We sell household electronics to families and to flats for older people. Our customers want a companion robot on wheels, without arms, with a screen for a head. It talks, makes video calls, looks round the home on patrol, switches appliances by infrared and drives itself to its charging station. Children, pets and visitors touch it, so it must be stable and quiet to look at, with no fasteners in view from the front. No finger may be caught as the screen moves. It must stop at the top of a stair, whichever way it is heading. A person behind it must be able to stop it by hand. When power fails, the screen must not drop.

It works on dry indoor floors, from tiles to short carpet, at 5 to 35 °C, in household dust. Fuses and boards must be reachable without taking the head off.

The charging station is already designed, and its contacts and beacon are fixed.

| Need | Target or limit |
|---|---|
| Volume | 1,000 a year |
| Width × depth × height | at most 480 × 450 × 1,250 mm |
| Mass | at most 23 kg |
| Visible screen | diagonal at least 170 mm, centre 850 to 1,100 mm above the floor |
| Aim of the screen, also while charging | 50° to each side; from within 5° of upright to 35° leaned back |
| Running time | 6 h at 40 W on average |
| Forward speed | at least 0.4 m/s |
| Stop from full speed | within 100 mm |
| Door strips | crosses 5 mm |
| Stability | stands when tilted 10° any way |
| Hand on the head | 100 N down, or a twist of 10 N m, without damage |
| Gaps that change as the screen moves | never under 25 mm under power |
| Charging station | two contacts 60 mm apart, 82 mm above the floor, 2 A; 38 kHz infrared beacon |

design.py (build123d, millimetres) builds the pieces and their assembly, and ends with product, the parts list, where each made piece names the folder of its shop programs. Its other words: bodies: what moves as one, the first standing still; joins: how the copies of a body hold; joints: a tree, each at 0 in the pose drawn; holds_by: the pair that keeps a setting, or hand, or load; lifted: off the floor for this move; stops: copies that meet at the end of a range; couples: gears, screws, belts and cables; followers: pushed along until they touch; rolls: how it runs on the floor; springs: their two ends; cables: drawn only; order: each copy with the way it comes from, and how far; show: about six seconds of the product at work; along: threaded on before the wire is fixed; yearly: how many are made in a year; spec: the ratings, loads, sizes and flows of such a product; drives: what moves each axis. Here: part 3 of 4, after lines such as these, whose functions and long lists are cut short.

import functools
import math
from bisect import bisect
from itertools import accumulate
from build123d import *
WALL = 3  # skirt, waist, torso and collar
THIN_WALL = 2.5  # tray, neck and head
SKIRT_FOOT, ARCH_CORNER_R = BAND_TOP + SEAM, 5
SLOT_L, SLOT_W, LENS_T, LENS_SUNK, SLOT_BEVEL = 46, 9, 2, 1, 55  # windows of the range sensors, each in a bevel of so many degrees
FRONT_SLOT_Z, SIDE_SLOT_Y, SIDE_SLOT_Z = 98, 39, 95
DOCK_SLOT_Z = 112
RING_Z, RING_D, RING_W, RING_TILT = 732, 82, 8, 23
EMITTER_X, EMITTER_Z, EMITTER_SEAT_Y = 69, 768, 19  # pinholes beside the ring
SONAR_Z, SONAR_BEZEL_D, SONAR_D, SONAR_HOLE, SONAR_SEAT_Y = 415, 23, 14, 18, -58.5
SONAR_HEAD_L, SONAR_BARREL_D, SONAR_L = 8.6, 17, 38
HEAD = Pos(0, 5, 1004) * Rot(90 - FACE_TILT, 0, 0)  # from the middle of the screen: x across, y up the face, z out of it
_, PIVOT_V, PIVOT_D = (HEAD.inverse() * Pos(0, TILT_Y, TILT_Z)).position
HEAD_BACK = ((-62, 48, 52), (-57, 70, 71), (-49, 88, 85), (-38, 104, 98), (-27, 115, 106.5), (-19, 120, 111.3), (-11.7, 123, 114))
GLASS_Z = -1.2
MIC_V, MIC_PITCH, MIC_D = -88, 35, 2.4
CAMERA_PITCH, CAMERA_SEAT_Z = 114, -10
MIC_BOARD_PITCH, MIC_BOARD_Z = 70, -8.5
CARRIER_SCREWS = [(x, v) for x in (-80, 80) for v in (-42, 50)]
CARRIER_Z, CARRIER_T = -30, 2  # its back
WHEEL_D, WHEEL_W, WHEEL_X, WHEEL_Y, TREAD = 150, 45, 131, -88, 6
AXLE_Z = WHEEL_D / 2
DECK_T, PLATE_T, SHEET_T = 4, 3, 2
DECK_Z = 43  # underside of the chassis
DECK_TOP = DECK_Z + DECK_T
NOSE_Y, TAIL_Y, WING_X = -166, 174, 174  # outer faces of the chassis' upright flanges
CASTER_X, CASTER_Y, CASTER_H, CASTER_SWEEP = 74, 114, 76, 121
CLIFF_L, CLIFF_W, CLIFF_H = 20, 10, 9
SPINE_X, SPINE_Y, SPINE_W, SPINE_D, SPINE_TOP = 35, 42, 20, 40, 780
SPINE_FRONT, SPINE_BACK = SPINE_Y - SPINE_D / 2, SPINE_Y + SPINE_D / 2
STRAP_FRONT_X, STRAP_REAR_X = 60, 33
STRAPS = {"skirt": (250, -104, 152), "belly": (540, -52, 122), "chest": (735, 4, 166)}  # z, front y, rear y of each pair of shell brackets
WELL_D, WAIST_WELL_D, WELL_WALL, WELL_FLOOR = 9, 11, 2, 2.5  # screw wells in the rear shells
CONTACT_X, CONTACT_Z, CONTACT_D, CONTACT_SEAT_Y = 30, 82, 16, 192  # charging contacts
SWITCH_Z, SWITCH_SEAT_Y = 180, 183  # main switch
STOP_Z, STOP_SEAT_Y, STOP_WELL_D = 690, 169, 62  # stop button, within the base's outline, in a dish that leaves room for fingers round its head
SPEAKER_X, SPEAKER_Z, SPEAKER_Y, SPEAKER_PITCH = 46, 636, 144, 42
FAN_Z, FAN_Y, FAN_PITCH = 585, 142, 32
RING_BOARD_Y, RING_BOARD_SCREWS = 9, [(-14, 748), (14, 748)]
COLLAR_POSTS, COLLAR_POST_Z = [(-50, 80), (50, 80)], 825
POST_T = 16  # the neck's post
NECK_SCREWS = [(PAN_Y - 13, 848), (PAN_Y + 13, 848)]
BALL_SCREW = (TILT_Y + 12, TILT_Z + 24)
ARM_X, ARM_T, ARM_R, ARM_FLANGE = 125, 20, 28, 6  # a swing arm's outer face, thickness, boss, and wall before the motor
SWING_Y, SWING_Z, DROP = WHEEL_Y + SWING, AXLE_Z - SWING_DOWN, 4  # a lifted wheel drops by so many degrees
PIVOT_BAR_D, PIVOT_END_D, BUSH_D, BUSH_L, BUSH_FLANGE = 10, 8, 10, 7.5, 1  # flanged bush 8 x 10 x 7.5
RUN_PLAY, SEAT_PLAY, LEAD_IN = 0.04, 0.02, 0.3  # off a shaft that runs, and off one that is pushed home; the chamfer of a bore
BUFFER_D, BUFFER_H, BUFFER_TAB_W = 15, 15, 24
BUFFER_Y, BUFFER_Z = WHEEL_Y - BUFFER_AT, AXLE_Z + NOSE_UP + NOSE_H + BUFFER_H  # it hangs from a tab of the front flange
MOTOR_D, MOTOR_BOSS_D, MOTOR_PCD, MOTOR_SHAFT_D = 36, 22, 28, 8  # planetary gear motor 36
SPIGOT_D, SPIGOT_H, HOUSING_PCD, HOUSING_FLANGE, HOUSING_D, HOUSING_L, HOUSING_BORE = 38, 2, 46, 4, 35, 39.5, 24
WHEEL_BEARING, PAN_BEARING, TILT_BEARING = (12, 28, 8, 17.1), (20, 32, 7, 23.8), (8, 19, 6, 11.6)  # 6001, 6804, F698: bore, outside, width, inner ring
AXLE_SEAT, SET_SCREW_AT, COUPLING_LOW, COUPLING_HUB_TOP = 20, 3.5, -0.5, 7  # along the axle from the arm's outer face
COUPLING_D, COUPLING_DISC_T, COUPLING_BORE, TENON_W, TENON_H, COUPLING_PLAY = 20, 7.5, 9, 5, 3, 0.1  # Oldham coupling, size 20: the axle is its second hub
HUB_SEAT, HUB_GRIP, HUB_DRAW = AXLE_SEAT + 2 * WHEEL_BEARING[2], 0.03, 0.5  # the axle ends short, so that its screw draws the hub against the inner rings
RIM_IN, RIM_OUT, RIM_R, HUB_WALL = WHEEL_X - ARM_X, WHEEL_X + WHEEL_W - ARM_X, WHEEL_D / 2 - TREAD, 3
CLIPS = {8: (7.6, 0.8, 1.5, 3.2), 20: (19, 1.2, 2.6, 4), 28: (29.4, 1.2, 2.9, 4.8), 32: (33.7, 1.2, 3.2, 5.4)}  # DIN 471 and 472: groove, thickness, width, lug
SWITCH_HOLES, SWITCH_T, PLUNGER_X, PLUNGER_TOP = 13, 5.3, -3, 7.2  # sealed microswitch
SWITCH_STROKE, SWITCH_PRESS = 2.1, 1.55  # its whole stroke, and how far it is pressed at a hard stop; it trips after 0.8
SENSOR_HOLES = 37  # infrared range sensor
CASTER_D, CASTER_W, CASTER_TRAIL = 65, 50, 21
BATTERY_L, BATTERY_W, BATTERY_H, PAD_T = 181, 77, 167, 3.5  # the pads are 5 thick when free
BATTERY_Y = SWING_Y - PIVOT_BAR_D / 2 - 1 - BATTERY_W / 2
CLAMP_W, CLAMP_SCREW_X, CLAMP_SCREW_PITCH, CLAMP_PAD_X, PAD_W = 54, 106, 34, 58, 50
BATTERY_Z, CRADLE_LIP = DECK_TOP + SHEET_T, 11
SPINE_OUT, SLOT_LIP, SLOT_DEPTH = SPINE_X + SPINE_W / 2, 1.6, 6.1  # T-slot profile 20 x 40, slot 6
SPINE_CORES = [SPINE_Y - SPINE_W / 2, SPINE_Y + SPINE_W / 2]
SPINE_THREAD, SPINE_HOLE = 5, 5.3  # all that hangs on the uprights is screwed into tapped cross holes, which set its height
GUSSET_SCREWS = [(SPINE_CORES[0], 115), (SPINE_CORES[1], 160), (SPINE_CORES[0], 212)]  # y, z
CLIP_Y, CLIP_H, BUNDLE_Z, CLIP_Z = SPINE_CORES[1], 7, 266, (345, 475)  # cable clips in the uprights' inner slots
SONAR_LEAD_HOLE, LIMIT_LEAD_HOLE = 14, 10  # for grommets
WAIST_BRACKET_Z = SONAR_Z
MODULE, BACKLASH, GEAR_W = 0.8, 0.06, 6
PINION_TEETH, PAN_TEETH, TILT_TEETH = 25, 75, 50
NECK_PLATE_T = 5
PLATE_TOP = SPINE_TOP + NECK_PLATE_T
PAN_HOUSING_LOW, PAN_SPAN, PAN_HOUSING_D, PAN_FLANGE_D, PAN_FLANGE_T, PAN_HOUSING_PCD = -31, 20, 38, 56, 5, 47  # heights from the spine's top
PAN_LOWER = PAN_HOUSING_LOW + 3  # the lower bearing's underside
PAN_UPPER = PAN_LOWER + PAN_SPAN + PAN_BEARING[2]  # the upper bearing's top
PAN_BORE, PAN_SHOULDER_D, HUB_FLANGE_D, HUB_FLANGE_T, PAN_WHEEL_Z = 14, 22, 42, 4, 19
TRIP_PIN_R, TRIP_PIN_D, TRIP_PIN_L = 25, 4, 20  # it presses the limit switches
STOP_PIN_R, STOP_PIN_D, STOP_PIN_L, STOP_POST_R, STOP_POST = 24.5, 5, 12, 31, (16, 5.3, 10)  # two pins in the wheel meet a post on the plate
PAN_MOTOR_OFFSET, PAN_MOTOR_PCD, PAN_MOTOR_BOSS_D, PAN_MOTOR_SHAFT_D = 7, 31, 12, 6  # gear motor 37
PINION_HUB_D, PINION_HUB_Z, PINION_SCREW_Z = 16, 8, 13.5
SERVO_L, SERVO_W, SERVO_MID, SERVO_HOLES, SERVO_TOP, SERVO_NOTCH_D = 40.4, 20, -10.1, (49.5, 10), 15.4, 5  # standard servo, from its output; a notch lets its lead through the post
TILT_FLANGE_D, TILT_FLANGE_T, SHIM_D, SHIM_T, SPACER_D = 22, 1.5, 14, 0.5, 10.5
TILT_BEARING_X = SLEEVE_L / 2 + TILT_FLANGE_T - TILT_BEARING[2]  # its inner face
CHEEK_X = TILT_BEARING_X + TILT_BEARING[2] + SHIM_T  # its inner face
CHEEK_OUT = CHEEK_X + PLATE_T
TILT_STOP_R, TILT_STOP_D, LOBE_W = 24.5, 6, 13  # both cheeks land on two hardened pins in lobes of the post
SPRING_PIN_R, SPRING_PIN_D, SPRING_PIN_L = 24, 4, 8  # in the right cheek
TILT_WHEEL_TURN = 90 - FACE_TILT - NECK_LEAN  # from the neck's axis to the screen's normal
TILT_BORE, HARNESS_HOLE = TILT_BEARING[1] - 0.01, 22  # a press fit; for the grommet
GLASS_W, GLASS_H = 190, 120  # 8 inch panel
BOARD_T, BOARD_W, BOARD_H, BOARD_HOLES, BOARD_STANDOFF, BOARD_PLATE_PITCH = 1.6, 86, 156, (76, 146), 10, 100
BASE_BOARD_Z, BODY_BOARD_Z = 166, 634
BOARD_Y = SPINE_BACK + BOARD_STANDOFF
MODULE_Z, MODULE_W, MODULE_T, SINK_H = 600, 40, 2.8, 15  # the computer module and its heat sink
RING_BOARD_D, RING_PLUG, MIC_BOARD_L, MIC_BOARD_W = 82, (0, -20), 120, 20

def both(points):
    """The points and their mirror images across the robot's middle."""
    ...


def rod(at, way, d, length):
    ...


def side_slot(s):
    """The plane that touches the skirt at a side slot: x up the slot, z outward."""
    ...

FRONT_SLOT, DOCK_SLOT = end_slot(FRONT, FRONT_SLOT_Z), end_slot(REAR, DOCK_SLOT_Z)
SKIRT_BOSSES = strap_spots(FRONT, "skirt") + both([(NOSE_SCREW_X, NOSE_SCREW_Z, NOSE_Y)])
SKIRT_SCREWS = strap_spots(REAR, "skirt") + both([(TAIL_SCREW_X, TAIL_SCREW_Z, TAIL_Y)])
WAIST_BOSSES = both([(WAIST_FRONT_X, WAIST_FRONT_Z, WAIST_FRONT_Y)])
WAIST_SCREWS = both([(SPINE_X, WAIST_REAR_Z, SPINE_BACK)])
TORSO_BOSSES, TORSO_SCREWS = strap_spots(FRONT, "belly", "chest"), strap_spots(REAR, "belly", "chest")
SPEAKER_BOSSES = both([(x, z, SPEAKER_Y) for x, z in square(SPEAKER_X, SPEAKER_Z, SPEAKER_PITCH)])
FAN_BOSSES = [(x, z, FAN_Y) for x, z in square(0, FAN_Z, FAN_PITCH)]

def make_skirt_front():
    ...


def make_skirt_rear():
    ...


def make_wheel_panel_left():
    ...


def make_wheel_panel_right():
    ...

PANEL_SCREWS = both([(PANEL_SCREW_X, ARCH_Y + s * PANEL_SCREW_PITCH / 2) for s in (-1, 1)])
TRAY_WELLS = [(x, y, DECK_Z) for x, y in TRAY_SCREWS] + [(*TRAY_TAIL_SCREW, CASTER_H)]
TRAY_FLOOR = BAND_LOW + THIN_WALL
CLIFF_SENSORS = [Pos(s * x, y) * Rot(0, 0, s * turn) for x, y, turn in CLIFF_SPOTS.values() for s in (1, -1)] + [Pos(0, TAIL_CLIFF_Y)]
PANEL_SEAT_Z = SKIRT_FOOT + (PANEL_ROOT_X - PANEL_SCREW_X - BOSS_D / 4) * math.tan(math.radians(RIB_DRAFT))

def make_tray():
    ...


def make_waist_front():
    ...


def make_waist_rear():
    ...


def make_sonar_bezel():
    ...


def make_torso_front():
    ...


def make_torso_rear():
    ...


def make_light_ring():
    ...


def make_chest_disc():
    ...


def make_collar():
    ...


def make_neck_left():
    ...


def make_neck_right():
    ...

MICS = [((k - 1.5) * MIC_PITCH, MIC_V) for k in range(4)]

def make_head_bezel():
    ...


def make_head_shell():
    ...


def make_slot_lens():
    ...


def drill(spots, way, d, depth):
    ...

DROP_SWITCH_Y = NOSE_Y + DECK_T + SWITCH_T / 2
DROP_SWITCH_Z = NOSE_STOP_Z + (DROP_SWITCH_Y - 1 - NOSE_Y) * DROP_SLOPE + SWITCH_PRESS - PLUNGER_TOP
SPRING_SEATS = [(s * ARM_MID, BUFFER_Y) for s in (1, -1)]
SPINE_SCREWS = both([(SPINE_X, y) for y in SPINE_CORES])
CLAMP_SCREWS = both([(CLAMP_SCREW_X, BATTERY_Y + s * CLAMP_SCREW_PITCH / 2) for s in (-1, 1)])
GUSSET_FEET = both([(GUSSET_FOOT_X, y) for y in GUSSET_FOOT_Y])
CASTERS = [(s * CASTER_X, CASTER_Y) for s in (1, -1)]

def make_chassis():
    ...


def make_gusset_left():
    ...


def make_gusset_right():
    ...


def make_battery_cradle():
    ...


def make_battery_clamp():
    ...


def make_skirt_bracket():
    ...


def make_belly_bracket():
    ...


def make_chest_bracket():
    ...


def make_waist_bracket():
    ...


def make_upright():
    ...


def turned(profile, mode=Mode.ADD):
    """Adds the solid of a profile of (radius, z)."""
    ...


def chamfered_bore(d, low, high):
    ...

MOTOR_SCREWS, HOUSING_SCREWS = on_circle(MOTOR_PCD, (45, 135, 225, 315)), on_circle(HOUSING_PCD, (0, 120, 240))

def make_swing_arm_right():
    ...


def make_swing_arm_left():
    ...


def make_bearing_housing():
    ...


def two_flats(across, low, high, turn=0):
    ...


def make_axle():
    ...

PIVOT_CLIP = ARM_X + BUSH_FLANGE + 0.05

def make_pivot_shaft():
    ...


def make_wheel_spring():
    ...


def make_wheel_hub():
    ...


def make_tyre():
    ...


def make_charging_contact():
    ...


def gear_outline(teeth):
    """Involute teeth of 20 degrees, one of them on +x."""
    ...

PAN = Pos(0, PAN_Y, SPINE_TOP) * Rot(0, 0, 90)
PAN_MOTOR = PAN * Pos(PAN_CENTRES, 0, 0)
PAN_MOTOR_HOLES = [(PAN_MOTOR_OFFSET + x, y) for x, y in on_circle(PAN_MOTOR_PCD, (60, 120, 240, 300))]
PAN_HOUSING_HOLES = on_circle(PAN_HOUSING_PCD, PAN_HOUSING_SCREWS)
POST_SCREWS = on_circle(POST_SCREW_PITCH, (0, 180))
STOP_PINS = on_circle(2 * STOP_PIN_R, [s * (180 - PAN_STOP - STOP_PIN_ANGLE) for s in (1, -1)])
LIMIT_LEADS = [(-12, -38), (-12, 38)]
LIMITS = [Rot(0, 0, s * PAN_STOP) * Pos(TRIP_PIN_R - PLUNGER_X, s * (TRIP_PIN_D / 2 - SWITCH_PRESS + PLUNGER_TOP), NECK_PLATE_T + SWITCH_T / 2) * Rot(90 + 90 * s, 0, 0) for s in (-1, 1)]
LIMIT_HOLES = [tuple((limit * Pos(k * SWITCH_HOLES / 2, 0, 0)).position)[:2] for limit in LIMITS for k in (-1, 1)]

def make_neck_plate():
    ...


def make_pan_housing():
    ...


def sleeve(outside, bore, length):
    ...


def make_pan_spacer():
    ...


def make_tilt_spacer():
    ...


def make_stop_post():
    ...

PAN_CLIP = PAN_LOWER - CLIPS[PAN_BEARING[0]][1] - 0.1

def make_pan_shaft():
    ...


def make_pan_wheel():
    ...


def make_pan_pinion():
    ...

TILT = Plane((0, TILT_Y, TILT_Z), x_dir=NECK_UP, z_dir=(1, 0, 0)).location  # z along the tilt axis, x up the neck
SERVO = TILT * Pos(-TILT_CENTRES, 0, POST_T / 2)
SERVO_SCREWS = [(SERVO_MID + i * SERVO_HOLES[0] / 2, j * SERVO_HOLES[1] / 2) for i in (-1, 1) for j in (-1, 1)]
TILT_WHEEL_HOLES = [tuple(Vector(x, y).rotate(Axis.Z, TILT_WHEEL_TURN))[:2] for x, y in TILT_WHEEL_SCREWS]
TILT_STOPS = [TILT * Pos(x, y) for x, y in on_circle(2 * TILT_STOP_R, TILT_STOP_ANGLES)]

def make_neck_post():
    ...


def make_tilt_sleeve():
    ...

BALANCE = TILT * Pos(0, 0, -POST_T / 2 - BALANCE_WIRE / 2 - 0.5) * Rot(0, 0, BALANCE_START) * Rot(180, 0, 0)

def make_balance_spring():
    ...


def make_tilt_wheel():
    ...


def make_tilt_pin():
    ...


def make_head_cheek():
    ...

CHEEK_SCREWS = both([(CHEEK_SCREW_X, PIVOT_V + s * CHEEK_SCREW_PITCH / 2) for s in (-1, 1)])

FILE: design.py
def make_head_carrier():
    (left, low), (right, high) = CARRIER_SCREWS[0], CARRIER_SCREWS[-1]
    with BuildPart() as carrier:
        with BuildSketch():
            with Locations((0, (low + high) / 2)):
                RectangleRounded(right - left + 16, high - low + 16, 8)
            with Locations((0, PIVOT_V)):
                Circle(HARNESS_HOLE / 2, mode=Mode.SUBTRACT)
            with Locations((-40, 22), (40, 22)):
                RectangleRounded(46, 36, 8, mode=Mode.SUBTRACT)
            with Locations(*CARRIER_SCREWS, *CHEEK_SCREWS):
                Circle(3.4 / 2, mode=Mode.SUBTRACT)
        extrude(amount=CARRIER_T)
    return carrier.part


# ================================================================ circuit boards, bare
BOARD_SCREWS = both([(BOARD_HOLES[0] / 2, s * BOARD_HOLES[1] / 2) for s in (-1, 0, 1)])
BOARD_PLATE_SCREWS = both([(SPINE_X, s * BOARD_PLATE_PITCH / 2) for s in (-1, 1)])


def make_board_plate():
    with BuildPart() as plate:  # ties the uprights together, and carries a board on six clinch standoffs
        with BuildSketch():
            RectangleRounded(2 * SPINE_OUT - 1, BOARD_H + 4, 4)
            for spots, d in ((BOARD_SCREWS, 4.2), (BOARD_PLATE_SCREWS, SPINE_HOLE)):
                with Locations(*spots):
                    Circle(d / 2, mode=Mode.SUBTRACT)
        extrude(amount=PLATE_T)
    return plate.part


def spine_board():
    with BuildPart() as board:
        with BuildSketch():
            RectangleRounded(BOARD_W, BOARD_H, 3)
            with Locations(*BOARD_SCREWS):
                Circle(3.2 / 2, mode=Mode.SUBTRACT)
        extrude(amount=BOARD_T)
    return board.part


def make_base_board():
    return spine_board()


def make_body_board():
    return spine_board()


def make_ring_board():
    with BuildPart() as board:
        with BuildSketch():
            Circle(RING_BOARD_D / 2)
            with Locations(*[(x, z - RING_Z) for x, z in RING_BOARD_SCREWS]):
                Circle(3.2 / 2, mode=Mode.SUBTRACT)
        extrude(amount=BOARD_T)
    return board.part


def make_microphone_board():
    with BuildPart() as board:
        with BuildSketch():
            RectangleRounded(MIC_BOARD_L, MIC_BOARD_W, 3)
            with Locations(*both([(MIC_BOARD_PITCH / 2, 0)])):
                Circle(3.2 / 2, mode=Mode.SUBTRACT)
            with Locations(*[(x, 0) for x, _ in MICS]):  # sound ports
                Circle(0.5 / 2, mode=Mode.SUBTRACT)
        extrude(amount=BOARD_T)
    return board.part


# ================================================================ standard parts, to their sizes
HEADS = {"ISO7380": {3: (5.7, 1.65, 2), 4: (7.6, 2.2, 2.5), 5: (9.5, 2.75, 3)}, "ISO4762": {3: (5.5, 3, 2.5)}, "TAPPING": {2.9: (5.5, 2.4, 0)},
         "ISO10642": {3: (6.72, 1.86, 2)}, "ISO4026": {4: (4, 0, 2)}}  # head's diameter and height, and the key (0: a cross recess)

def hexagon(across, z, height, mode=Mode.ADD):
    with BuildSketch(Plane.XY.offset(z), mode=Mode.PRIVATE) as section:
        RegularPolygon(across / 2, 6, major_radius=False)
    extrude(section.sketch, amount=height, mode=mode)


@functools.cache
def make_screw(name):
    standard, size = name.split()
    d, length = map(float, size.lstrip("M").split("x"))
    head, height, key = HEADS[standard][d]
    tip = [(0, -length), (0.3, -length), (d / 2, 0.8 * d - length)] if standard == "TAPPING" else [(0, -length), (0.39 * d, -length), (d / 2, 0.12 * d - length)]
    top = 0 if standard in ("ISO10642", "ISO4026") else height
    with BuildPart() as screw:
        if top:
            turned([*tip, (d / 2, 0), (head / 2, 0), (head / 2, top), (0, top)])
            fillet(screw.edges().sort_by(Axis.Z)[-1], top * (0.12 if standard == "ISO4762" else 0.7))
        else:
            turned([*tip, *([(d / 2, -height)] if height else []), (head / 2, 0), (0, 0)])
        if key:
            hexagon(key, top, -min(0.55 * key, top - 0.3 if top else 1.2), Mode.SUBTRACT)
        else:
            with Locations((0, 0, top), Pos(0, 0, top) * Rot(0, 0, 90)):
                Box(0.5 * head, 0.12 * head, top, mode=Mode.SUBTRACT)
    return screw.part


def make_nut(across, height, d, collar=0):
    with BuildPart() as nut:
        hexagon(across, 0, height)
        if collar:
            add(rod((0, 0, height), (0, 0, 1), across - 0.8, collar))
        drill([(0, 0, 0)], (0, 0, 1), d, height + collar)
    return nut.part


def make_clinch_nut():
    with BuildPart() as nut:
        turned([(2, -0.9), (2.7, -0.9), (2.7, 0), (3.95, 0), (3.95, 2), (2, 2)])
    return nut.part


def make_insert():
    with BuildPart() as insert:
        turned([(1.5, -5), (2, -5), (2, 0), (1.5, 0)])
    return insert.part


STANDOFF_L = COLLAR_POST_Z - PLATE_TOP


def make_standoff():
    with BuildPart() as standoff:
        hexagon(5.5, 0, STANDOFF_L)
        add(rod((0, 0, 0), (0, 0, -1), 3, 6))
        drill([(0, 0, STANDOFF_L)], (0, 0, -1), 3, 6)
    return standoff.part


def make_circlip(d, inside=False):
    groove, t, width, lug = CLIPS[d]
    s = -1 if inside else 1
    with BuildPart() as ring:
        with BuildSketch():
            with Locations((0, s * 0.2 * width)):
                body = Circle(groove / 2 + s * 0.8 * width, mode=Mode.PRIVATE)
            seat, reach = (Circle(groove / 2 + more, mode=Mode.PRIVATE) for more in (0, s * lug))
            ears = Rectangle(0.6 * d, d, align=(Align.CENTER, Align.MAX), mode=Mode.PRIVATE)
            add((seat - body) + ((seat - reach) & ears) if inside else (body - seat) + ((reach - seat) & ears))
            Rectangle(0.2 * d, d, align=(Align.CENTER, Align.MAX), mode=Mode.SUBTRACT)
        extrude(amount=t)
    return ring.part


def make_inner_ring(bearing):
    bore, _, width, inner = bearing
    with BuildPart() as ring:
        Cylinder(inner / 2, width, align=(Align.CENTER, Align.CENTER, Align.MIN))
        chamfered_bore(bore, 0, width)
    return ring.part


def make_outer_ring(bearing, flange=0):
    _, outside, width, inner = bearing
    with BuildPart() as ring:  # with its balls and seals, which lie back from the faces
        land = outside / 2 - (outside - inner) / 4
        rim = [(outside / 2, width - TILT_FLANGE_T), (flange / 2, width - TILT_FLANGE_T), (flange / 2, width)] if flange else [(outside / 2, width - 0.3), (outside / 2 - 0.3, width)]
        turned([(inner / 2 + 0.05, 0.3), (land, 0.3), (land, 0), (outside / 2 - 0.3, 0), (outside / 2, 0.3), *rim, (land, width), (land, width - 0.3), (inner / 2 + 0.05, width - 0.3)])
    return ring.part


def make_bush():
    with BuildPart() as bush:
        low = BUSH_FLANGE - BUSH_L
        turned([(PIVOT_END_D / 2, low), (BUSH_D / 2 - 0.3, low), (BUSH_D / 2, low + 0.8), (BUSH_D / 2, 0), (7.5, 0), (7.5, BUSH_FLANGE), (PIVOT_END_D / 2 + LEAD_IN, BUSH_FLANGE), (PIVOT_END_D / 2, BUSH_FLANGE - LEAD_IN)])
    return bush.part


def make_buffer_plate():
    with BuildPart() as plate:
        turned([(0, -6), (2, -6), (2, 0), (BUFFER_D / 2, 0), (BUFFER_D / 2, 1.5), (0, 1.5)])
    return plate.part


def make_buffer():
    with BuildPart() as buffer:
        turned([(0, 1.5), (BUFFER_D / 2, 1.5), (BUFFER_D / 2, BUFFER_H - 1), (BUFFER_D / 2 - 1, BUFFER_H), (0, BUFFER_H)])
    return buffer.part


def make_grommet(hole, t):
    with BuildPart() as grommet:  # its small lip goes through the hole
        r = hole / 2
        turned([(r - 2, -1.5), (r + 1.5, -1.5), (r + 2, 0), (r, 0), (r, t), (r + 1, t), (r, t + 1.5), (r - 2, t + 1.5)])
    return grommet.part


def make_cable_clip():
    with BuildPart() as clip:  # it snaps into a slot along x; the tie that goes through it and round the leads is left out
        Box(12, 12, CLIP_H, align=(Align.CENTER, Align.CENTER, Align.MIN))
        with Locations((0, 0, CLIP_H - 2.5)):
            Box(5, 12, 2, mode=Mode.SUBTRACT)
            Box(12, 5, 2, mode=Mode.SUBTRACT)
        with BuildSketch(Plane.YZ):
            Polygon((2.1, 0), (2.1, -4.6), (2.6, -4.6), (3.6, -SLOT_LIP), (3.05, -SLOT_LIP), (3.05, 0), align=None)
            mirror(about=Plane.YZ)
        extrude(amount=4, both=True)
    return clip.part


TERMINAL_T, TERMINAL_L, CONTACT_WASHER_T, CONTACT_NUT_H = 0.8, 14, 0.8, 3.2


def make_ring_terminal():
    with BuildPart() as terminal:  # its barrel points to -y
        with BuildSketch():
            Circle(4)
            Rectangle(3, TERMINAL_L / 2, align=(Align.CENTER, Align.MAX))
            Circle(4.3 / 2, mode=Mode.SUBTRACT)
        extrude(amount=TERMINAL_T)
        add(rod((0, -TERMINAL_L, TERMINAL_T / 2), (0, 1, 0), 3.6, TERMINAL_L - 6))
    return terminal.part


# ================================================================ bought units, by their outsides
MOTOR_PLUG = (20, 0, -104)


def make_wheel_motor():
    with BuildPart() as motor:  # gearbox, motor and encoder behind the mounting face
        r, shaft = MOTOR_D / 2, MOTOR_SHAFT_D / 2 + 0.03
        turned([(0, -110.5), (16, -110.5), (16, -96.5), (r - 0.1, -96.5), (r - 0.1, -39.5), (r, -39.5), (r, 0), (MOTOR_BOSS_D / 2, 0), (MOTOR_BOSS_D / 2, 2.5), (shaft, 2.5), (shaft, -7), (0, -7)])
        with Locations(MOTOR_PLUG):
            Box(6, 15, 6, align=(Align.MAX, Align.CENTER, Align.CENTER))
        drill([(x, y, 0) for x, y in MOTOR_SCREWS], (0, 0, -1), 3, 7)
    return motor.part


def flatted_shaft(d, low, top, flat, length):
    with BuildPart() as shaft:
        add(rod((0, 0, low), (0, 0, 1), d, top - low))
        with Locations((flat - d / 2, 0, top)):
            Box(d, d, length, align=(Align.MIN, Align.CENTER, Align.MAX), mode=Mode.SUBTRACT)
    return shaft.part


def make_wheel_motor_shaft():
    return flatted_shaft(MOTOR_SHAFT_D, -7, 20, 7, 15)


def make_coupling_hub():
    with BuildPart() as hub:
        add(rod((0, 0, COUPLING_LOW), (0, 0, 1), COUPLING_D, COUPLING_HUB_TOP + TENON_H - COUPLING_LOW))
        two_flats(TENON_W - SEAT_PLAY, COUPLING_HUB_TOP, COUPLING_HUB_TOP + TENON_H, 90)
        chamfered_bore(MOTOR_SHAFT_D + SEAT_PLAY, COUPLING_LOW, COUPLING_HUB_TOP + TENON_H)
        drill([(0, 0, SET_SCREW_AT)], (-1, 0, 0), 4, COUPLING_D / 2)  # M4
    return hub.part


def make_coupling_disc():
    with BuildPart() as disc:
        add(sleeve(COUPLING_D, COUPLING_BORE, COUPLING_DISC_T))
        with Locations((0, 0, 0), Pos(0, 0, COUPLING_DISC_T) * Rot(0, 0, 90)):
            Box(2 * COUPLING_D, TENON_W, 2 * TENON_H, mode=Mode.SUBTRACT)
    return disc.part


def make_pan_motor():
    with BuildPart() as motor:  # its shaft is off centre
        add([rod((PAN_MOTOR_OFFSET, 0, 0), (0, 0, -1), 37, 26.5), rod((PAN_MOTOR_OFFSET, 0, -26.5), (0, 0, -1), 34.5, 43.8), rod((0, 0, 0), (0, 0, 1), PAN_MOTOR_BOSS_D, 6)])
        drill([(0, 0, 6)], (0, 0, -1), PAN_MOTOR_SHAFT_D + 0.06, 12)
        drill([(x, y, 0) for x, y in PAN_MOTOR_HOLES], (0, 0, -1), 3, 4)
    return motor.part


def make_pan_motor_shaft():
    return flatted_shaft(PAN_MOTOR_SHAFT_D, -6, 21, 5.5, 12)


SERVO_EAR_T, SERVO_DEPTH, SPLINE_D, SERVO_PINION_Z = 2.5, 26.7, 5.9, 12


def make_servo():
    with BuildPart() as case:
        with BuildSketch(Plane.XY.offset(-SERVO_DEPTH)):
            with Locations((SERVO_MID, 0)):
                RectangleRounded(SERVO_L, SERVO_W, 2.5)
        extrude(amount=SERVO_DEPTH + 10)
        with BuildSketch():
            with Locations((SERVO_MID, 0)):
                RectangleRounded(SERVO_HOLES[0] + 5.5, SERVO_W - 1, 2)
            with Locations(*SERVO_SCREWS):
                Circle(4.4 / 2, mode=Mode.SUBTRACT)
        extrude(amount=SERVO_EAR_T)
        add(rod((0, 0, 10), (0, 0, 1), 13, 1.6))
        drill([(0, 0, 4)], (0, 0, 1), SPLINE_D + 0.06, 8)
    return case.part


def make_servo_output():
    with BuildPart() as output:
        turned([(0, 4), (SPLINE_D / 2, 4), (SPLINE_D / 2, SERVO_TOP), (1.5, SERVO_TOP), (1.5, SERVO_TOP - 6), (0, SERVO_TOP - 6)])
    return output.part


def make_servo_pinion():
    with BuildPart() as pinion:  # splined for the servo's output
        extrude(gear_outline(PINION_TEETH), amount=GEAR_W)
        drill([(0, 0, 0)], (0, 0, 1), 3.2, GEAR_W)
        drill([(0, 0, 0)], (0, 0, 1), SPLINE_D, SERVO_TOP - SERVO_PINION_Z - 0.01)
    return pinion.part


def make_caster_stem():
    with BuildPart() as stem:
        turned([(0, -30), (4, -30), (4, -3), (7, -3), (7, 0), (4, 0), (4, 15), (0, 15)])
    return stem.part


CASTER_AXLE = CASTER_D / 2 - CASTER_H


def make_caster_hood():
    with BuildPart() as hood:
        with BuildSketch(Plane.XZ):
            with Locations((CASTER_TRAIL, CASTER_AXLE)):
                Circle(CASTER_D / 2 + 2.4)
                Rectangle(CASTER_D + 8, CASTER_D, align=(Align.CENTER, Align.MAX), mode=Mode.SUBTRACT)
                Circle(CASTER_D / 2 + 1, mode=Mode.SUBTRACT)
        extrude(amount=18, both=True)
        add([rod((CASTER_TRAIL, -7, CASTER_AXLE), (0, 1, 0), CASTER_D - 8, 14), rod((0, 0, -3), (0, 0, -1), 14, 33)])
        drill([(0, 0, -3)], (0, 0, -1), 8.1, 27)
        drill([(CASTER_TRAIL, -7, CASTER_AXLE)], (0, 1, 0), 6.1, 14)
    return hood.part


def make_caster_wheels():
    with BuildPart() as wheels:
        half = [(3, 7.2), (8, 7.2), (8, 7.5), (CASTER_D / 2 - 1, 7.5), (CASTER_D / 2, 8.5), (CASTER_D / 2, CASTER_W / 2 - 2), (CASTER_D / 2 - 2, CASTER_W / 2), (0, CASTER_W / 2)]
        turned([*((r, -z) for r, z in half[::-1]), *half])
    return wheels.part


SWITCH_LEAD = (0, -6, 0)


def make_microswitch():
    with BuildPart() as case:  # the plunger points to +y; its rubber boot is left out
        with BuildSketch():
            with Locations((0, 0.75)):
                Rectangle(18.5, 6.5)
            with GridLocations(SWITCH_HOLES, 0, 2, 1):
                Circle(3.1 / 2, mode=Mode.SUBTRACT)
        extrude(amount=SWITCH_T / 2, both=True)
        with Locations(SWITCH_LEAD), GridLocations(4, 0, 3, 1):
            Box(2, 4, 0.5, align=(Align.CENTER, Align.MIN, Align.CENTER))
        drill([(PLUNGER_X, 2 - SWITCH_STROKE, 0)], (0, 1, 0), 2.06, 5)
    return case.part


def make_plunger():
    with BuildPart() as plunger:
        add(rod((PLUNGER_X, 2, 0), (0, 1, 0), 2, PLUNGER_TOP - 2))
    return plunger.part


SENSOR_EAR_T, SENSOR_PLUG = 1.5, (0, 12.5, 3.5)


def make_range_sensor():
    with BuildPart() as sensor:
        with BuildSketch():
            SlotCenterToCenter(SENSOR_HOLES, 7.5)
            with GridLocations(SENSOR_HOLES, 0, 2, 1):
                Circle(3.2 / 2, mode=Mode.SUBTRACT)
        extrude(amount=SENSOR_EAR_T)
        Box(29.5, 13, 7, align=(Align.CENTER, Align.CENTER, Align.MIN))
        Box(29.5, 8.4, 11.5, align=(Align.CENTER, Align.CENTER, Align.MIN))
        add([rod((x, 0, 11.5), (0, 0, 1), 7, 2) for x in (-10, 10)])
        with Locations(SENSOR_PLUG):
            Box(10, 6, 5, align=(Align.CENTER, Align.MAX, Align.CENTER))
    return sensor.part


def block(length, width, height, radius=0):
    with BuildPart() as part:
        with BuildSketch():
            RectangleRounded(length, width, radius) if radius else Rectangle(length, width)
        extrude(amount=height)
    return part.part


def make_battery():
    with BuildPart() as battery:
        add(block(BATTERY_L, BATTERY_W, BATTERY_H, 5))
        fillet(battery.faces().filter_by(Axis.Z).edges(), 2.5)
    return battery.part


def make_sonar():
    with BuildPart() as sonar:  # the barrel behind the transducer holds its driver and receiver
        turned([(0, -SONAR_L), (SONAR_BARREL_D / 2, -SONAR_L), (SONAR_BARREL_D / 2, -SONAR_HEAD_L), (SONAR_D / 2, -SONAR_HEAD_L), (SONAR_D / 2, -0.5), (SONAR_D / 2 - 0.5, 0), (0, 0)])
    return sonar.part


def make_emitter():
    with BuildPart() as led:
        turned([(0, 0), (1.9, 0), (1.9, 1), (1.5, 1), (1.5, 5.2), (0, 5.2)])
        fillet(led.edges().sort_by(Axis.Z)[-1], 1.4)
        Box(3, 0.5, 4, align=(Align.CENTER, Align.CENTER, Align.MAX))
    return led.part


SPEAKER_FLANGE_T, SPEAKER_DEPTH = 0.8, 30


def make_speaker():
    with BuildPart() as speaker:
        with BuildSketch():
            RectangleRounded(52, 52, 5)
            with GridLocations(SPEAKER_PITCH, SPEAKER_PITCH, 2, 2):
                Circle(3.4 / 2, mode=Mode.SUBTRACT)
            Circle(22, mode=Mode.SUBTRACT)
        extrude(amount=-SPEAKER_FLANGE_T)
        turned([(0, -SPEAKER_DEPTH), (20, -SPEAKER_DEPTH), (20, -14), (15, -14), (24, -1), (24, 1.2), (22, 1.2), (21, -1), (7, -9), (0, -7)])
    return speaker.part


FAN_T = 10


def make_fan_frame():
    with BuildPart() as frame:
        with BuildSketch():
            RectangleRounded(40, 40, 3)
            Circle(37.4 / 2, mode=Mode.SUBTRACT)
            with GridLocations(FAN_PITCH, FAN_PITCH, 2, 2):
                Circle(3.5 / 2, mode=Mode.SUBTRACT)
        extrude(amount=FAN_T)
        with BuildSketch():
            Circle(10.5)
            with PolarLocations(14.5, 3):
                Rectangle(10, 2)
        extrude(amount=2)
        add(rod((0, 0, 2), (0, 0, 1), 8, 6))
    return frame.part


def make_fan_rotor():
    with BuildPart() as rotor:
        with PolarLocations(13.5, 7):
            with Locations(Pos(0, 0, 6) * Rot(40, 0, 0)):
                Box(8, 8, 0.7)
        turned([(4.03, 2.5), (10.5, 2.5), (10.5, 9.5), (0, 9.5), (0, 8), (4.03, 8)])
    return rotor.part


STOP_TRAVEL, STOP_DEPTH = 4, 34


def make_stop_body():
    with BuildPart() as body:
        turned([(0, -STOP_DEPTH + 6), (7.8, -STOP_DEPTH + 6), (7.8, -9.5), (8, -9.5), (8, 0), (10, 0), (10, 5), (6.05, 5), (6.05, -STOP_TRAVEL - 1), (0, -STOP_TRAVEL - 1)])
        with Locations((0, 0, 3 - STOP_DEPTH)), GridLocations(8, 6, 2, 2):
            Box(0.5, 2.8, 6)
    return body.part


def make_stop_head():
    with BuildPart() as head:
        turned([(0, -1), (6, -1), (6, 13), (15, 13), (15, 27), (0, 27)])
        fillet(head.edges().sort_by(Axis.Z)[-1], 4)
    return head.part


ROCKER_DEPTH = 22


def make_rocker_body():
    with BuildPart() as body:
        turned([(0, -14), (9.95, -14), (9.95, 0), (11.5, 0), (11.5, 1.2), (10.5, 2), (8.6, 2), (8.6, -9), (0, -9)])
        with BuildSketch(Plane.XZ):  # two wings snap behind the panel
            for s in (1, -1):
                Polygon((s * 9, -2.5), (s * 10.5, -2.5), (s * 9, -12), align=None)
        extrude(amount=2, both=True)
        with Locations((0, -3.5, 4 - ROCKER_DEPTH), (0, 3.5, 4 - ROCKER_DEPTH)):
            Box(4.8, 0.8, 8)
        drill([(-9.3, 0, 0)], (1, 0, 0), 2.06, 18.6)
    return body.part


def make_rocker():
    with BuildPart() as rocker:
        Sphere(8.3)
        Box(20, 20, 8, rotation=(10, 0, 0), mode=Mode.INTERSECT)
        add(rod((-9.3, 0, 0), (1, 0, 0), 2, 18.6))
    return rocker.part


DRIVER_V, DRIVER_H, DRIVER_BACK = -15, 60, -11.6


def make_display():
    with BuildPart() as display:  # cover glass, panel and its driver board
        for size, height, at in (((GLASS_W, GLASS_H, 4), 1.1, 0), ((183, 114, 1), 5.6, 0), ((90, DRIVER_H, 2), -DRIVER_BACK, DRIVER_V)):
            with BuildSketch():
                with Locations((0, at)):
                    RectangleRounded(*size)
            extrude(amount=-height)
    return display.part


CAMERA_EAR_T = 2


def make_camera():
    with BuildPart() as camera:  # its ears seat at z = 0
        with BuildSketch(Plane.XY.offset(-9)):
            RectangleRounded(100, 20, 4)
        extrude(amount=15)
        with BuildSketch():
            SlotCenterToCenter(CAMERA_PITCH, 8)
            with GridLocations(CAMERA_PITCH, 0, 2, 1):
                Circle(3.2 / 2, mode=Mode.SUBTRACT)
        extrude(amount=-CAMERA_EAR_T)
        add([rod((x, 0, 6), (0, 0, 1), 9, 1.3) for x in (-32, -10, 12, 32)])
    return camera.part


def make_heat_sink():
    with BuildPart() as sink:
        Box(MODULE_W, MODULE_W, 3, align=(Align.CENTER, Align.CENTER, Align.MIN))
        with GridLocations((MODULE_W - 1.2) / 9, 0, 10, 1):
            Box(1.2, MODULE_W, SINK_H, align=(Align.CENTER, Align.CENTER, Align.MIN))
    return sink.part


# ================================================================ places
UP, DOWN, AHEAD, BEHIND, LEFT, RIGHT = (0, 0, 1), (0, 0, -1), (0, -1, 0), (0, 1, 0), (1, 0, 0), (-1, 0, 0)
FLIP = Rot(180, 0, 0)


def facing(at, way, x=None):
    """A place whose z points along way."""
    return Plane(at, x_dir=x or ((0, 0, 1) if way[0] else (1, 0, 0)), z_dir=way).location


def sides(y, z, x=0):
    """A place on the left and one on the right, with z outward."""
    return [facing((s * x, y, z), (s, 0, 0)) for s in (1, -1)]


ARMS = [facing((s * ARM_X, WHEEL_Y, AXLE_Z), (s, 0, 0), AHEAD) for s in (1, -1)]
MOTORS = [arm * Pos(0, 0, -ARM_FLANGE) * Rot(0, 0, turn) for arm, turn in zip(ARMS, (-90, 90))]
CASTER_SEATS = [facing((x, y, CASTER_H), UP, BEHIND) for x, y in CASTERS]
DROP_SWITCHES = [facing((x, DROP_SWITCH_Y, DROP_SWITCH_Z), BEHIND, RIGHT) for x, _ in SPRING_SEATS]
SWITCHES = DROP_SWITCHES + [PAN * limit for limit in LIMITS]
SWITCH_SCREWS = ([switch * Pos(k * SWITCH_HOLES / 2, 0, SWITCH_T / 2) for switch in DROP_SWITCHES for k in (-1, 1)]
                 + [PAN * Pos(x, y, NECK_PLATE_T + SWITCH_T) for x, y in LIMIT_HOLES])
RANGE_SENSORS = [facing((0, NOSE_Y, FRONT_SLOT_Z), AHEAD), facing((WING_X, SIDE_SLOT_Y, SIDE_SLOT_Z), LEFT, DOWN), facing((-WING_X, SIDE_SLOT_Y, SIDE_SLOT_Z), RIGHT, UP)]
DOCK_SENSOR = facing((0, TAIL_Y, DOCK_SLOT_Z), BEHIND, RIGHT)
BASE_BOARD, BODY_BOARD = (facing((0, BOARD_Y, z), BEHIND, RIGHT) for z in (BASE_BOARD_Z, BODY_BOARD_Z))
BOARD_PLATES = [board * Pos(0, 0, -BOARD_STANDOFF) for board in (BASE_BOARD, BODY_BOARD)]
BOARD_SEATS = [plate * Pos(x, y) for plate in BOARD_PLATES for x, y in BOARD_PLATE_SCREWS]
GUSSET_SEATS = [seat for y, z in GUSSET_SCREWS for seat in sides(y, z, SPINE_OUT)]
BRACKET_SEATS = [seat for z, _, _ in STRAPS.values() for y in SPINE_CORES for seat in sides(y, z, SPINE_OUT)]
WAIST_BRACKET_SEATS = [facing(at, AHEAD) for at in both([(SPINE_X, SPINE_FRONT, WAIST_BRACKET_Z)])]
BRACKETS = {name: [Pos(0, 0, z), Pos(0, 0, z) * Rot(0, 180, 0)] for name, (z, _, _) in STRAPS.items()}
CABLE_CLIPS = [facing((s * (SPINE_X - SPINE_W / 2), CLIP_Y, z), (-s, 0, 0)) for s, upper in ((1, CLIP_Z[1:]), (-1, CLIP_Z)) for z in (BUNDLE_Z, *upper)]
SLOTS = [plane.location for plane in (FRONT_SLOT, side_slot(1), side_slot(-1), DOCK_SLOT)]
CONTACTS = [facing((s * CONTACT_X, CONTACT_SEAT_Y, CONTACT_Z), BEHIND) for s in (1, -1)]
TERMINALS = [facing((s * CONTACT_X, CONTACT_SEAT_Y - WALL - CONTACT_WASHER_T - CONTACT_NUT_H, CONTACT_Z), AHEAD, RIGHT) for s in (1, -1)]  # each between two nuts
SPEAKERS = [facing((s * SPEAKER_X, SPEAKER_Y, SPEAKER_Z), BEHIND) for s in (1, -1)]
EMITTERS = [facing((s * EMITTER_X, EMITTER_SEAT_Y + 1, EMITTER_Z), AHEAD) for s in (1, -1)]
SONAR, FAN = facing((0, SONAR_SEAT_Y, SONAR_Z), AHEAD), facing((0, FAN_Y, FAN_Z), AHEAD)
STOP, ROCKER = facing((0, STOP_SEAT_Y, STOP_Z), BEHIND), facing((0, SWITCH_SEAT_Y, SWITCH_Z), BEHIND)
RING_BOARD = facing((0, RING_BOARD_Y + BOARD_T, RING_Z), AHEAD)
MIC_BOARD = HEAD * Pos(0, MIC_V, MIC_BOARD_Z) * FLIP
TILT_BEARINGS = [TILT * turn * Pos(0, 0, TILT_BEARING_X) for turn in (Pos(), FLIP)]
ANTENNAS = [HEAD * Pos(s * 21, 36, HEAD_BACK[0][0] + THIN_WALL) for s in (1, -1)]
SCREWS = {"Spine screw": "ISO7380 M5x16", "Gusset screw": "ISO7380 M5x16", "Gusset foot screw": "ISO7380 M4x8", "Bracket screw": "ISO7380 M5x16", "Clamp screw": "ISO7380 M4x10",
          "Tray screw": "ISO7380 M4x8", "Plate screw": "ISO7380 M5x16", "Board screw": "ISO7380 M3x6", "Sensor screw": "ISO7380 M3x6", "Switch screw": "ISO7380 M3x10", "Motor screw": "ISO10642 M3x10",
          "Housing screw": "ISO7380 M4x12", "Coupling screw": "ISO4026 M4x6", "Wheel screw": "ISO7380 M5x10", "Front shell screw": "TAPPING 2.9x13", "Rear shell screw": "ISO7380 M4x8",
          "Waist screw": "ISO7380 M5x16", "Panel screw": "TAPPING 2.9x13", "Speaker screw": "TAPPING 2.9x9.5", "Fan screw": "TAPPING 2.9x19", "Ring board screw": "TAPPING 2.9x9.5", "Stop post screw": "ISO7380 M5x16",
          "Pan housing screw": "ISO4762 M3x10", "Pan motor screw": "ISO7380 M3x8", "Set screw": "ISO4026 M4x5", "Collar screw": "ISO4762 M3x10", "Post screw": "ISO7380 M4x20", "Servo screw": "ISO7380 M4x10",
          "Pinion screw": "ISO7380 M3x6", "Tilt wheel screw": "ISO7380 M3x10", "Tilt screw": "ISO7380 M4x10", "Neck screw": "TAPPING 2.9x32", "Neck top screw": "TAPPING 2.9x13",
          "Cheek screw": "ISO7380 M3x6", "Carrier screw": "TAPPING 2.9x9.5", "Camera screw": "TAPPING 2.9x9.5", "Microphone screw": "TAPPING 2.9x9.5", "Head screw": "TAPPING 2.9x9.5"}

if __name__ == "__main__":
    screw = {use: make_screw(name) for use, name in SCREWS.items()}
    upright, housing, axle, hub, tyre = make_upright(), make_bearing_housing(), make_axle(), make_wheel_hub(), make_tyre()
    sensor, cheek = make_range_sensor(), make_head_cheek()
    assembly = Compound(children=[
        make_chassis(),  # Chassis-1
        *[Pos(s * SPINE_X, SPINE_Y, DECK_TOP) * upright for s in (1, -1)],  # Upright
        *[facing((x, y, z), way) * screw["Spine screw"] for z, way in ((DECK_Z, DOWN), (PLATE_TOP, UP)) for x, y in SPINE_SCREWS],  # Spine screw
        *[at * make_cable_clip() for at in CABLE_CLIPS],  # Cable clip
        make_gusset_left(),  # Gusset left-1
        make_gusset_right(),  # Gusset right-1
        *[seat * Pos(0, 0, PLATE_T) * screw["Gusset screw"] for seat in GUSSET_SEATS],  # Gusset screw
        *[Pos(x, y, CASTER_H + DECK_T + PLATE_T) * screw["Gusset foot screw"] for x, y in GUSSET_FEET],  # Gusset foot screw
        *[seat * make_caster_stem() for seat in CASTER_SEATS],  # Caster stem
        *[seat * make_caster_hood() for seat in CASTER_SEATS],  # Caster hood
        *[seat * Pos(CASTER_TRAIL, 0, CASTER_AXLE) * Rot(90, 0, 0) * make_caster_wheels() for seat in CASTER_SEATS],  # Caster wheels
        *[seat * Pos(0, 0, DECK_T) * make_nut(13, 6.8, 8, 2.4) for seat in CASTER_SEATS],  # Caster nut
        *[Pos(x, y, BUFFER_Z) * FLIP * make_buffer_plate() for x, y in SPRING_SEATS],  # Buffer plate
        *[Pos(x, y, BUFFER_Z) * FLIP * make_buffer() for x, y in SPRING_SEATS],  # Buffer
        *[Pos(x, y, BUFFER_Z - BUFFER_H) * make_wheel_spring() for x, y in SPRING_SEATS],  # Wheel spring
        *[at * make_microswitch() for at in SWITCHES],  # Microswitch
        *[at * make_plunger() for at in SWITCHES],  # Plunger
        *[at * screw["Switch screw"] for at in SWITCH_SCREWS],  # Switch screw
        facing((0, SWING_Y, SWING_Z), LEFT) * make_pivot_shaft(),  # Pivot shaft-1
        *[at * make_circlip(PIVOT_END_D) for at in sides(SWING_Y, SWING_Z, PIVOT_CLIP)],  # Pivot circlip
        ARMS[0] * make_swing_arm_left(),  # Swing arm left-1
        ARMS[1] * make_swing_arm_right(),  # Swing arm right-1
        *[at * Pos(0, 0, z) * turn * make_bush() for at in sides(SWING_Y, SWING_Z, ARM_X) for z, turn in ((0, Pos()), (-ARM_T, FLIP))],  # Bush
        *[at * make_wheel_motor() for at in MOTORS],  # Wheel motor
        *[at * Pos(0, 0, -ARM_FLANGE) * Rot(0, 0, 180) * make_wheel_motor_shaft() for at in ARMS],  # Wheel motor shaft
        *[at * Pos(x, y, -SPIGOT_H) * screw["Motor screw"] for at in ARMS for x, y in MOTOR_SCREWS],  # Motor screw
        *[at * make_coupling_hub() for at in ARMS],  # Coupling hub
        *[at * facing((-9, 0, SET_SCREW_AT), RIGHT) * screw["Coupling screw"] for at in ARMS],  # Coupling screw
        *[at * Pos(0, 0, COUPLING_HUB_TOP + COUPLING_PLAY) * make_coupling_disc() for at in ARMS],  # Coupling disc
        *[at * housing for at in ARMS],  # Bearing housing
        *[at * Pos(x, y, HOUSING_FLANGE) * screw["Housing screw"] for at in ARMS for x, y in HOUSING_SCREWS],  # Housing screw
        *[at * Pos(0, 0, AXLE_SEAT + k * WHEEL_BEARING[2]) * make_outer_ring(WHEEL_BEARING) for at in ARMS for k in (0, 1)],  # Wheel bearing outer
        *[at * Pos(0, 0, AXLE_SEAT + k * WHEEL_BEARING[2]) * make_inner_ring(WHEEL_BEARING) for at in ARMS for k in (0, 1)],  # Wheel bearing inner
        *[at * Pos(0, 0, HUB_SEAT) * make_circlip(WHEEL_BEARING[1], True) for at in ARMS],  # Housing circlip
        *[at * axle for at in ARMS],  # Axle
        *[at * hub for at in ARMS],  # Wheel hub
        *[at * tyre for at in ARMS],  # Tyre
        *[at * Pos(0, 0, RIM_OUT) * sleeve(15, 5.3, 1.2) for at in ARMS],  # Wheel washer
        *[at * Pos(0, 0, RIM_OUT + 1.2) * screw["Wheel screw"] for at in ARMS],  # Wheel screw
        RANGE_SENSORS[0] * sensor,  # Front scanner-1
        *[at * sensor for at in RANGE_SENSORS[1:]],  # Range sensor
        DOCK_SENSOR * sensor,  # Dock sensor-1
        *[at * Pos(k * SENSOR_HOLES / 2, 0, SENSOR_EAR_T) * screw["Sensor screw"] for at in [*RANGE_SENSORS, DOCK_SENSOR] for k in (-1, 1)],  # Sensor screw
        Pos(0, BATTERY_Y, DECK_TOP) * make_battery_cradle(),  # Battery cradle-1
        Pos(0, BATTERY_Y, BATTERY_Z) * make_battery(),  # Battery-1
        *[Pos(s * CLAMP_PAD_X, BATTERY_Y, BATTERY_Z + BATTERY_H) * block(PAD_W, PAD_W, PAD_T) for s in (1, -1)],  # Battery pad
        *[Pos(0, BATTERY_Y, BATTERY_Z) * Rot(0, 0, turn) * make_battery_clamp() for turn in (0, 180)],  # Battery clamp
        *[Pos(x, y, BATTERY_Z + PLATE_T) * screw["Clamp screw"] for x, y in CLAMP_SCREWS],  # Clamp screw
        BASE_BOARD * make_base_board(),  # Base board-1
        BODY_BOARD * make_body_board(),  # Body board-1
        BODY_BOARD * Pos(0, MODULE_Z - BODY_BOARD_Z, BOARD_T) * block(MODULE_W, MODULE_W, MODULE_T),  # Computer module-1
        BODY_BOARD * Pos(0, MODULE_Z - BODY_BOARD_Z, BOARD_T + MODULE_T) * make_heat_sink(),  # Heat sink-1
        *[at * make_board_plate() for at in BOARD_PLATES],  # Board plate
        *[seat * Pos(0, 0, PLATE_T) * screw["Plate screw"] for seat in BOARD_SEATS],  # Plate screw
        *[at * Pos(x, y) * sleeve(4.2, 3, BOARD_STANDOFF) for at in BOARD_PLATES for x, y in BOARD_SCREWS],  # Board standoff
        *[at * Pos(x, y, BOARD_STANDOFF + BOARD_T) * screw["Board screw"] for at in BOARD_PLATES for x, y in BOARD_SCREWS],  # Board screw
        *[at * make_skirt_bracket() for at in BRACKETS["skirt"]],  # Skirt bracket
        *[at * make_belly_bracket() for at in BRACKETS["belly"]],  # Belly bracket
        *[at * make_chest_bracket() for at in BRACKETS["chest"]],  # Chest bracket
        make_waist_bracket(),  # Waist bracket-1
        facing((0, SPINE_FRONT, WAIST_BRACKET_Z), AHEAD) * make_grommet(SONAR_LEAD_HOLE, SHEET_T),  # Sonar grommet-1

        *[seat * Pos(0, 0, SHEET_T) * screw["Bracket screw"] for seat in BRACKET_SEATS + WAIST_BRACKET_SEATS],  # Bracket screw
        *[facing((s * STRAP_REAR_X, rear - SHEET_T, z), AHEAD) * make_clinch_nut() for z, _, rear in STRAPS.values() for s in (1, -1)],  # Clinch nut
        make_tray(),  # Tray-1
        *[facing((x, y, z - WELL_FLOOR), DOWN) * screw["Tray screw"] for x, y, z in TRAY_WELLS],  # Tray screw
        *[at * Pos(0, 0, TRAY_FLOOR) * block(CLIFF_L, CLIFF_W, CLIFF_H) for at in CLIFF_SENSORS],  # Cliff sensor
        make_wheel_panel_left(),  # Wheel panel left-1
        make_wheel_panel_right(),  # Wheel panel right-1
        *[Pos(x, y, 2 * SKIRT_FOOT + WALL - PANEL_SEAT_Z) * screw["Panel screw"] for x, y in PANEL_SCREWS],  # Panel screw
        make_waist_front(),  # Waist front-1
        make_waist_rear(),  # Waist rear-1
        SONAR * make_sonar_bezel(),  # Sonar bezel-1
        SONAR * Pos(0, 0, 1.6) * make_sonar(),  # Sonar-1
        make_skirt_front(),  # Skirt front-1
        make_skirt_rear(),  # Skirt rear-1
        *[at * Pos(0, 0, -LENS_T - LENS_SUNK) * make_slot_lens() for at in SLOTS],  # Slot lens
        *[at * make_charging_contact() for at in CONTACTS],  # Charging contact
        *[at * FLIP * Pos(0, 0, WALL) * sleeve(9, 4.3, CONTACT_WASHER_T) for at in CONTACTS],  # Contact washer
        *[at * Pos(0, 0, z) * make_nut(7, CONTACT_NUT_H, 4) for z in (-CONTACT_NUT_H, TERMINAL_T) for at in TERMINALS],  # Contact nut
        *[at * make_ring_terminal() for at in TERMINALS],  # Ring terminal
        ROCKER * make_rocker_body(),  # Main switch-1
        ROCKER * make_rocker(),  # Rocker-1
        make_torso_front(),  # Torso front-1
        make_torso_rear(),  # Torso rear-1
        *[facing((x, y + (DECK_T if y == NOSE_Y else SHEET_T), z), BEHIND) * screw["Front shell screw"] for x, z, y in WAIST_BOSSES + SKIRT_BOSSES + TORSO_BOSSES],  # Front shell screw
        *[facing((x, y + WELL_FLOOR, z), BEHIND) * screw["Rear shell screw"] for x, z, y in SKIRT_SCREWS + TORSO_SCREWS],  # Rear shell screw
        *[facing((x, y + WELL_FLOOR, z), BEHIND) * screw["Waist screw"] for x, z, y in WAIST_SCREWS],  # Waist screw
        make_light_ring(),  # Light ring-1
        make_chest_disc(),  # Chest disc-1
        RING_BOARD * make_ring_board(),  # Ring board-1
        *[facing((x, RING_BOARD_Y + BOARD_T, z), BEHIND) * screw["Ring board screw"] for x, z in RING_BOARD_SCREWS],  # Ring board screw
        *[at * make_emitter() for at in EMITTERS],  # Infrared emitter
        *[at * make_speaker() for at in SPEAKERS],  # Speaker
        *[facing((x, y - SPEAKER_FLANGE_T, z), AHEAD) * screw["Speaker screw"] for x, z, y in SPEAKER_BOSSES],  # Speaker screw
        FAN * make_fan_frame(),  # Fan frame-1
        FAN * make_fan_rotor(),  # Fan rotor-1
        *[facing((x, y - FAN_T, z), AHEAD) * screw["Fan screw"] for x, z, y in FAN_BOSSES],  # Fan screw
        STOP * make_stop_body(),  # Stop button-1
        STOP * make_stop_head(),  # Stop button head-1
        STOP * FLIP * Pos(0, 0, WALL) * make_nut(19, 4, 16),  # Stop button nut-1
        PAN * make_neck_plate(),  # Neck plate-1
        *[PAN * Pos(x, y) * make_grommet(LIMIT_LEAD_HOLE, NECK_PLATE_T) for x, y in LIMIT_LEADS],  # Limit grommet
        PAN * Pos(-STOP_POST_R, 0, NECK_PLATE_T) * make_stop_post(),  # Stop post-1
        PAN * Pos(-STOP_POST_R, 0, NECK_PLATE_T + STOP_POST[2]) * screw["Stop post screw"],  # Stop post screw-1
        PAN * make_pan_housing(),  # Pan housing-1
        *[PAN * Pos(x, y, -PAN_FLANGE_T) * FLIP * screw["Pan housing screw"] for x, y in PAN_HOUSING_HOLES],  # Pan housing screw
        *[PAN * Pos(0, 0, PAN_LOWER + k * PAN_SPAN) * make_outer_ring(PAN_BEARING) for k in (0, 1)],  # Pan bearing outer
        *[PAN * Pos(0, 0, PAN_LOWER + k * PAN_SPAN) * make_inner_ring(PAN_BEARING) for k in (0, 1)],  # Pan bearing inner
        PAN * Pos(0, 0, PAN_LOWER + PAN_BEARING[2]) * make_pan_spacer(),  # Pan spacer-1
        PAN * Pos(0, 0, PAN_UPPER) * make_circlip(PAN_BEARING[1], True),  # Pan housing circlip-1
        PAN_MOTOR * make_pan_motor(),  # Pan motor-1
        PAN_MOTOR * make_pan_motor_shaft(),  # Pan motor shaft-1
        *[PAN_MOTOR * Pos(x, y, NECK_PLATE_T) * screw["Pan motor screw"] for x, y in PAN_MOTOR_HOLES],  # Pan motor screw
        PAN_MOTOR * make_pan_pinion(),  # Pan pinion-1
        PAN_MOTOR * facing((7.5, 0, PINION_SCREW_Z), LEFT) * screw["Set screw"],  # Set screw-1
        make_collar(),  # Collar-1
        *[facing((x, y, COLLAR_POST_Z), DOWN) * make_insert() for x, y in COLLAR_POSTS],  # Insert
        *[facing((x, y, COLLAR_POST_Z), DOWN) * make_standoff() for x, y in COLLAR_POSTS],  # Standoff
        *[facing((x, y, SPINE_TOP), DOWN) * screw["Collar screw"] for x, y in COLLAR_POSTS],  # Collar screw
        PAN * make_pan_shaft(),  # Pan shaft-1
        PAN * Pos(0, 0, PAN_CLIP + 0.1) * make_circlip(PAN_BEARING[0]),  # Pan shaft circlip-1
        PAN * Pos(0, 0, PAN_WHEEL_Z) * make_pan_wheel(),  # Pan wheel-1
        PAN * Pos(TRIP_PIN_R, 0, NECK_PLATE_T + 1) * rod((0, 0, 0), UP, TRIP_PIN_D, TRIP_PIN_L),  # Trip pin-1
        *[PAN * Pos(x, y, PAN_WHEEL_Z + GEAR_W - STOP_PIN_L) * rod((0, 0, 0), UP, STOP_PIN_D, STOP_PIN_L) for x, y in STOP_PINS],  # Stop pin
        make_neck_post(),  # Neck post-1
        TILT * make_tilt_sleeve(),  # Tilt sleeve-1
        *[at * rod((0, 0, -CHEEK_OUT), UP, TILT_STOP_D, 2 * CHEEK_OUT) for at in TILT_STOPS],  # Tilt stop pin
        BALANCE * make_balance_spring(),  # Balance spring-1
        *[PAN * Pos(x, y, PAN_WHEEL_Z - HUB_FLANGE_T) * FLIP * screw["Post screw"] for x, y in POST_SCREWS],  # Post screw
        SERVO * make_servo(),  # Servo-1
        SERVO * make_servo_output(),  # Servo output-1
        *[SERVO * Pos(x, y, SERVO_EAR_T) * screw["Servo screw"] for x, y in SERVO_SCREWS],  # Servo screw
        SERVO * Pos(0, 0, SERVO_PINION_Z) * Rot(0, 0, 180) * make_servo_pinion(),  # Servo pinion-1
        SERVO * Pos(0, 0, SERVO_PINION_Z + GEAR_W) * screw["Pinion screw"],  # Pinion screw-1
        *[at * make_outer_ring(TILT_BEARING, TILT_FLANGE_D) for at in TILT_BEARINGS],  # Tilt bearing outer
        *[at * make_inner_ring(TILT_BEARING) for at in TILT_BEARINGS],  # Tilt bearing inner
        TILT * Pos(0, 0, -TILT_BEARING_X) * make_tilt_spacer(),  # Tilt spacer-1
        *[TILT * Pos(0, 0, z) * sleeve(SHIM_D, TILT_BEARING[0], SHIM_T) for z in (CHEEK_X - SHIM_T, -CHEEK_X)],  # Tilt shim
        *[HEAD * Pos(0, PIVOT_V, PIVOT_D) * Rot(0, 0, turn) * cheek for turn in (0, 180)],  # Head cheek
        TILT * Rot(0, 0, TILT_WHEEL_TURN) * Pos(SPRING_PIN_R, 0, -CHEEK_OUT) * rod((0, 0, 0), UP, SPRING_PIN_D, SPRING_PIN_L),  # Spring pin-1
        TILT * Pos(0, 0, CHEEK_OUT) * make_tilt_wheel(),  # Tilt wheel-1
        *[TILT * Pos(x, y, CHEEK_OUT + GEAR_W) * screw["Tilt wheel screw"] for x, y in TILT_WHEEL_HOLES],  # Tilt wheel screw
        TILT * make_tilt_pin(),  # Tilt pin-1
        TILT * Pos(0, 0, CHEEK_OUT + GEAR_W) * sleeve(12, 4.3, 1),  # Tilt washer-1
        TILT * Pos(0, 0, CHEEK_OUT + GEAR_W + 1) * screw["Tilt screw"],  # Tilt screw-1
        make_neck_left(),  # Neck left-1
        make_neck_right(),  # Neck right-1
        *[facing((-POST_T / 2 - WELL_FLOOR, y, z), RIGHT) * screw["Neck screw"] for y, z in NECK_SCREWS],  # Neck screw
        facing((-WELL_FLOOR, *BALL_SCREW), RIGHT) * screw["Neck top screw"],  # Neck top screw-1
        HEAD * make_head_shell(),  # Head shell-1
        *[at * block(36, 8, 0.3) for at in ANTENNAS],  # Antenna
        HEAD * Pos(0, 0, CARRIER_Z) * make_head_carrier(),  # Head carrier-1
        HEAD * Pos(0, PIVOT_V, CARRIER_Z) * make_grommet(HARNESS_HOLE, CARRIER_T),  # Grommet-1
        *[HEAD * Pos(x, v, CARRIER_Z + CARRIER_T) * screw["Cheek screw"] for x, v in CHEEK_SCREWS],  # Cheek screw
        *[HEAD * Pos(x, v, CARRIER_Z + CARRIER_T) * screw["Carrier screw"] for x, v in CARRIER_SCREWS],  # Carrier screw
        HEAD * make_head_bezel(),  # Head bezel-1
        HEAD * Pos(0, 0, GLASS_Z) * make_display(),  # Display-1
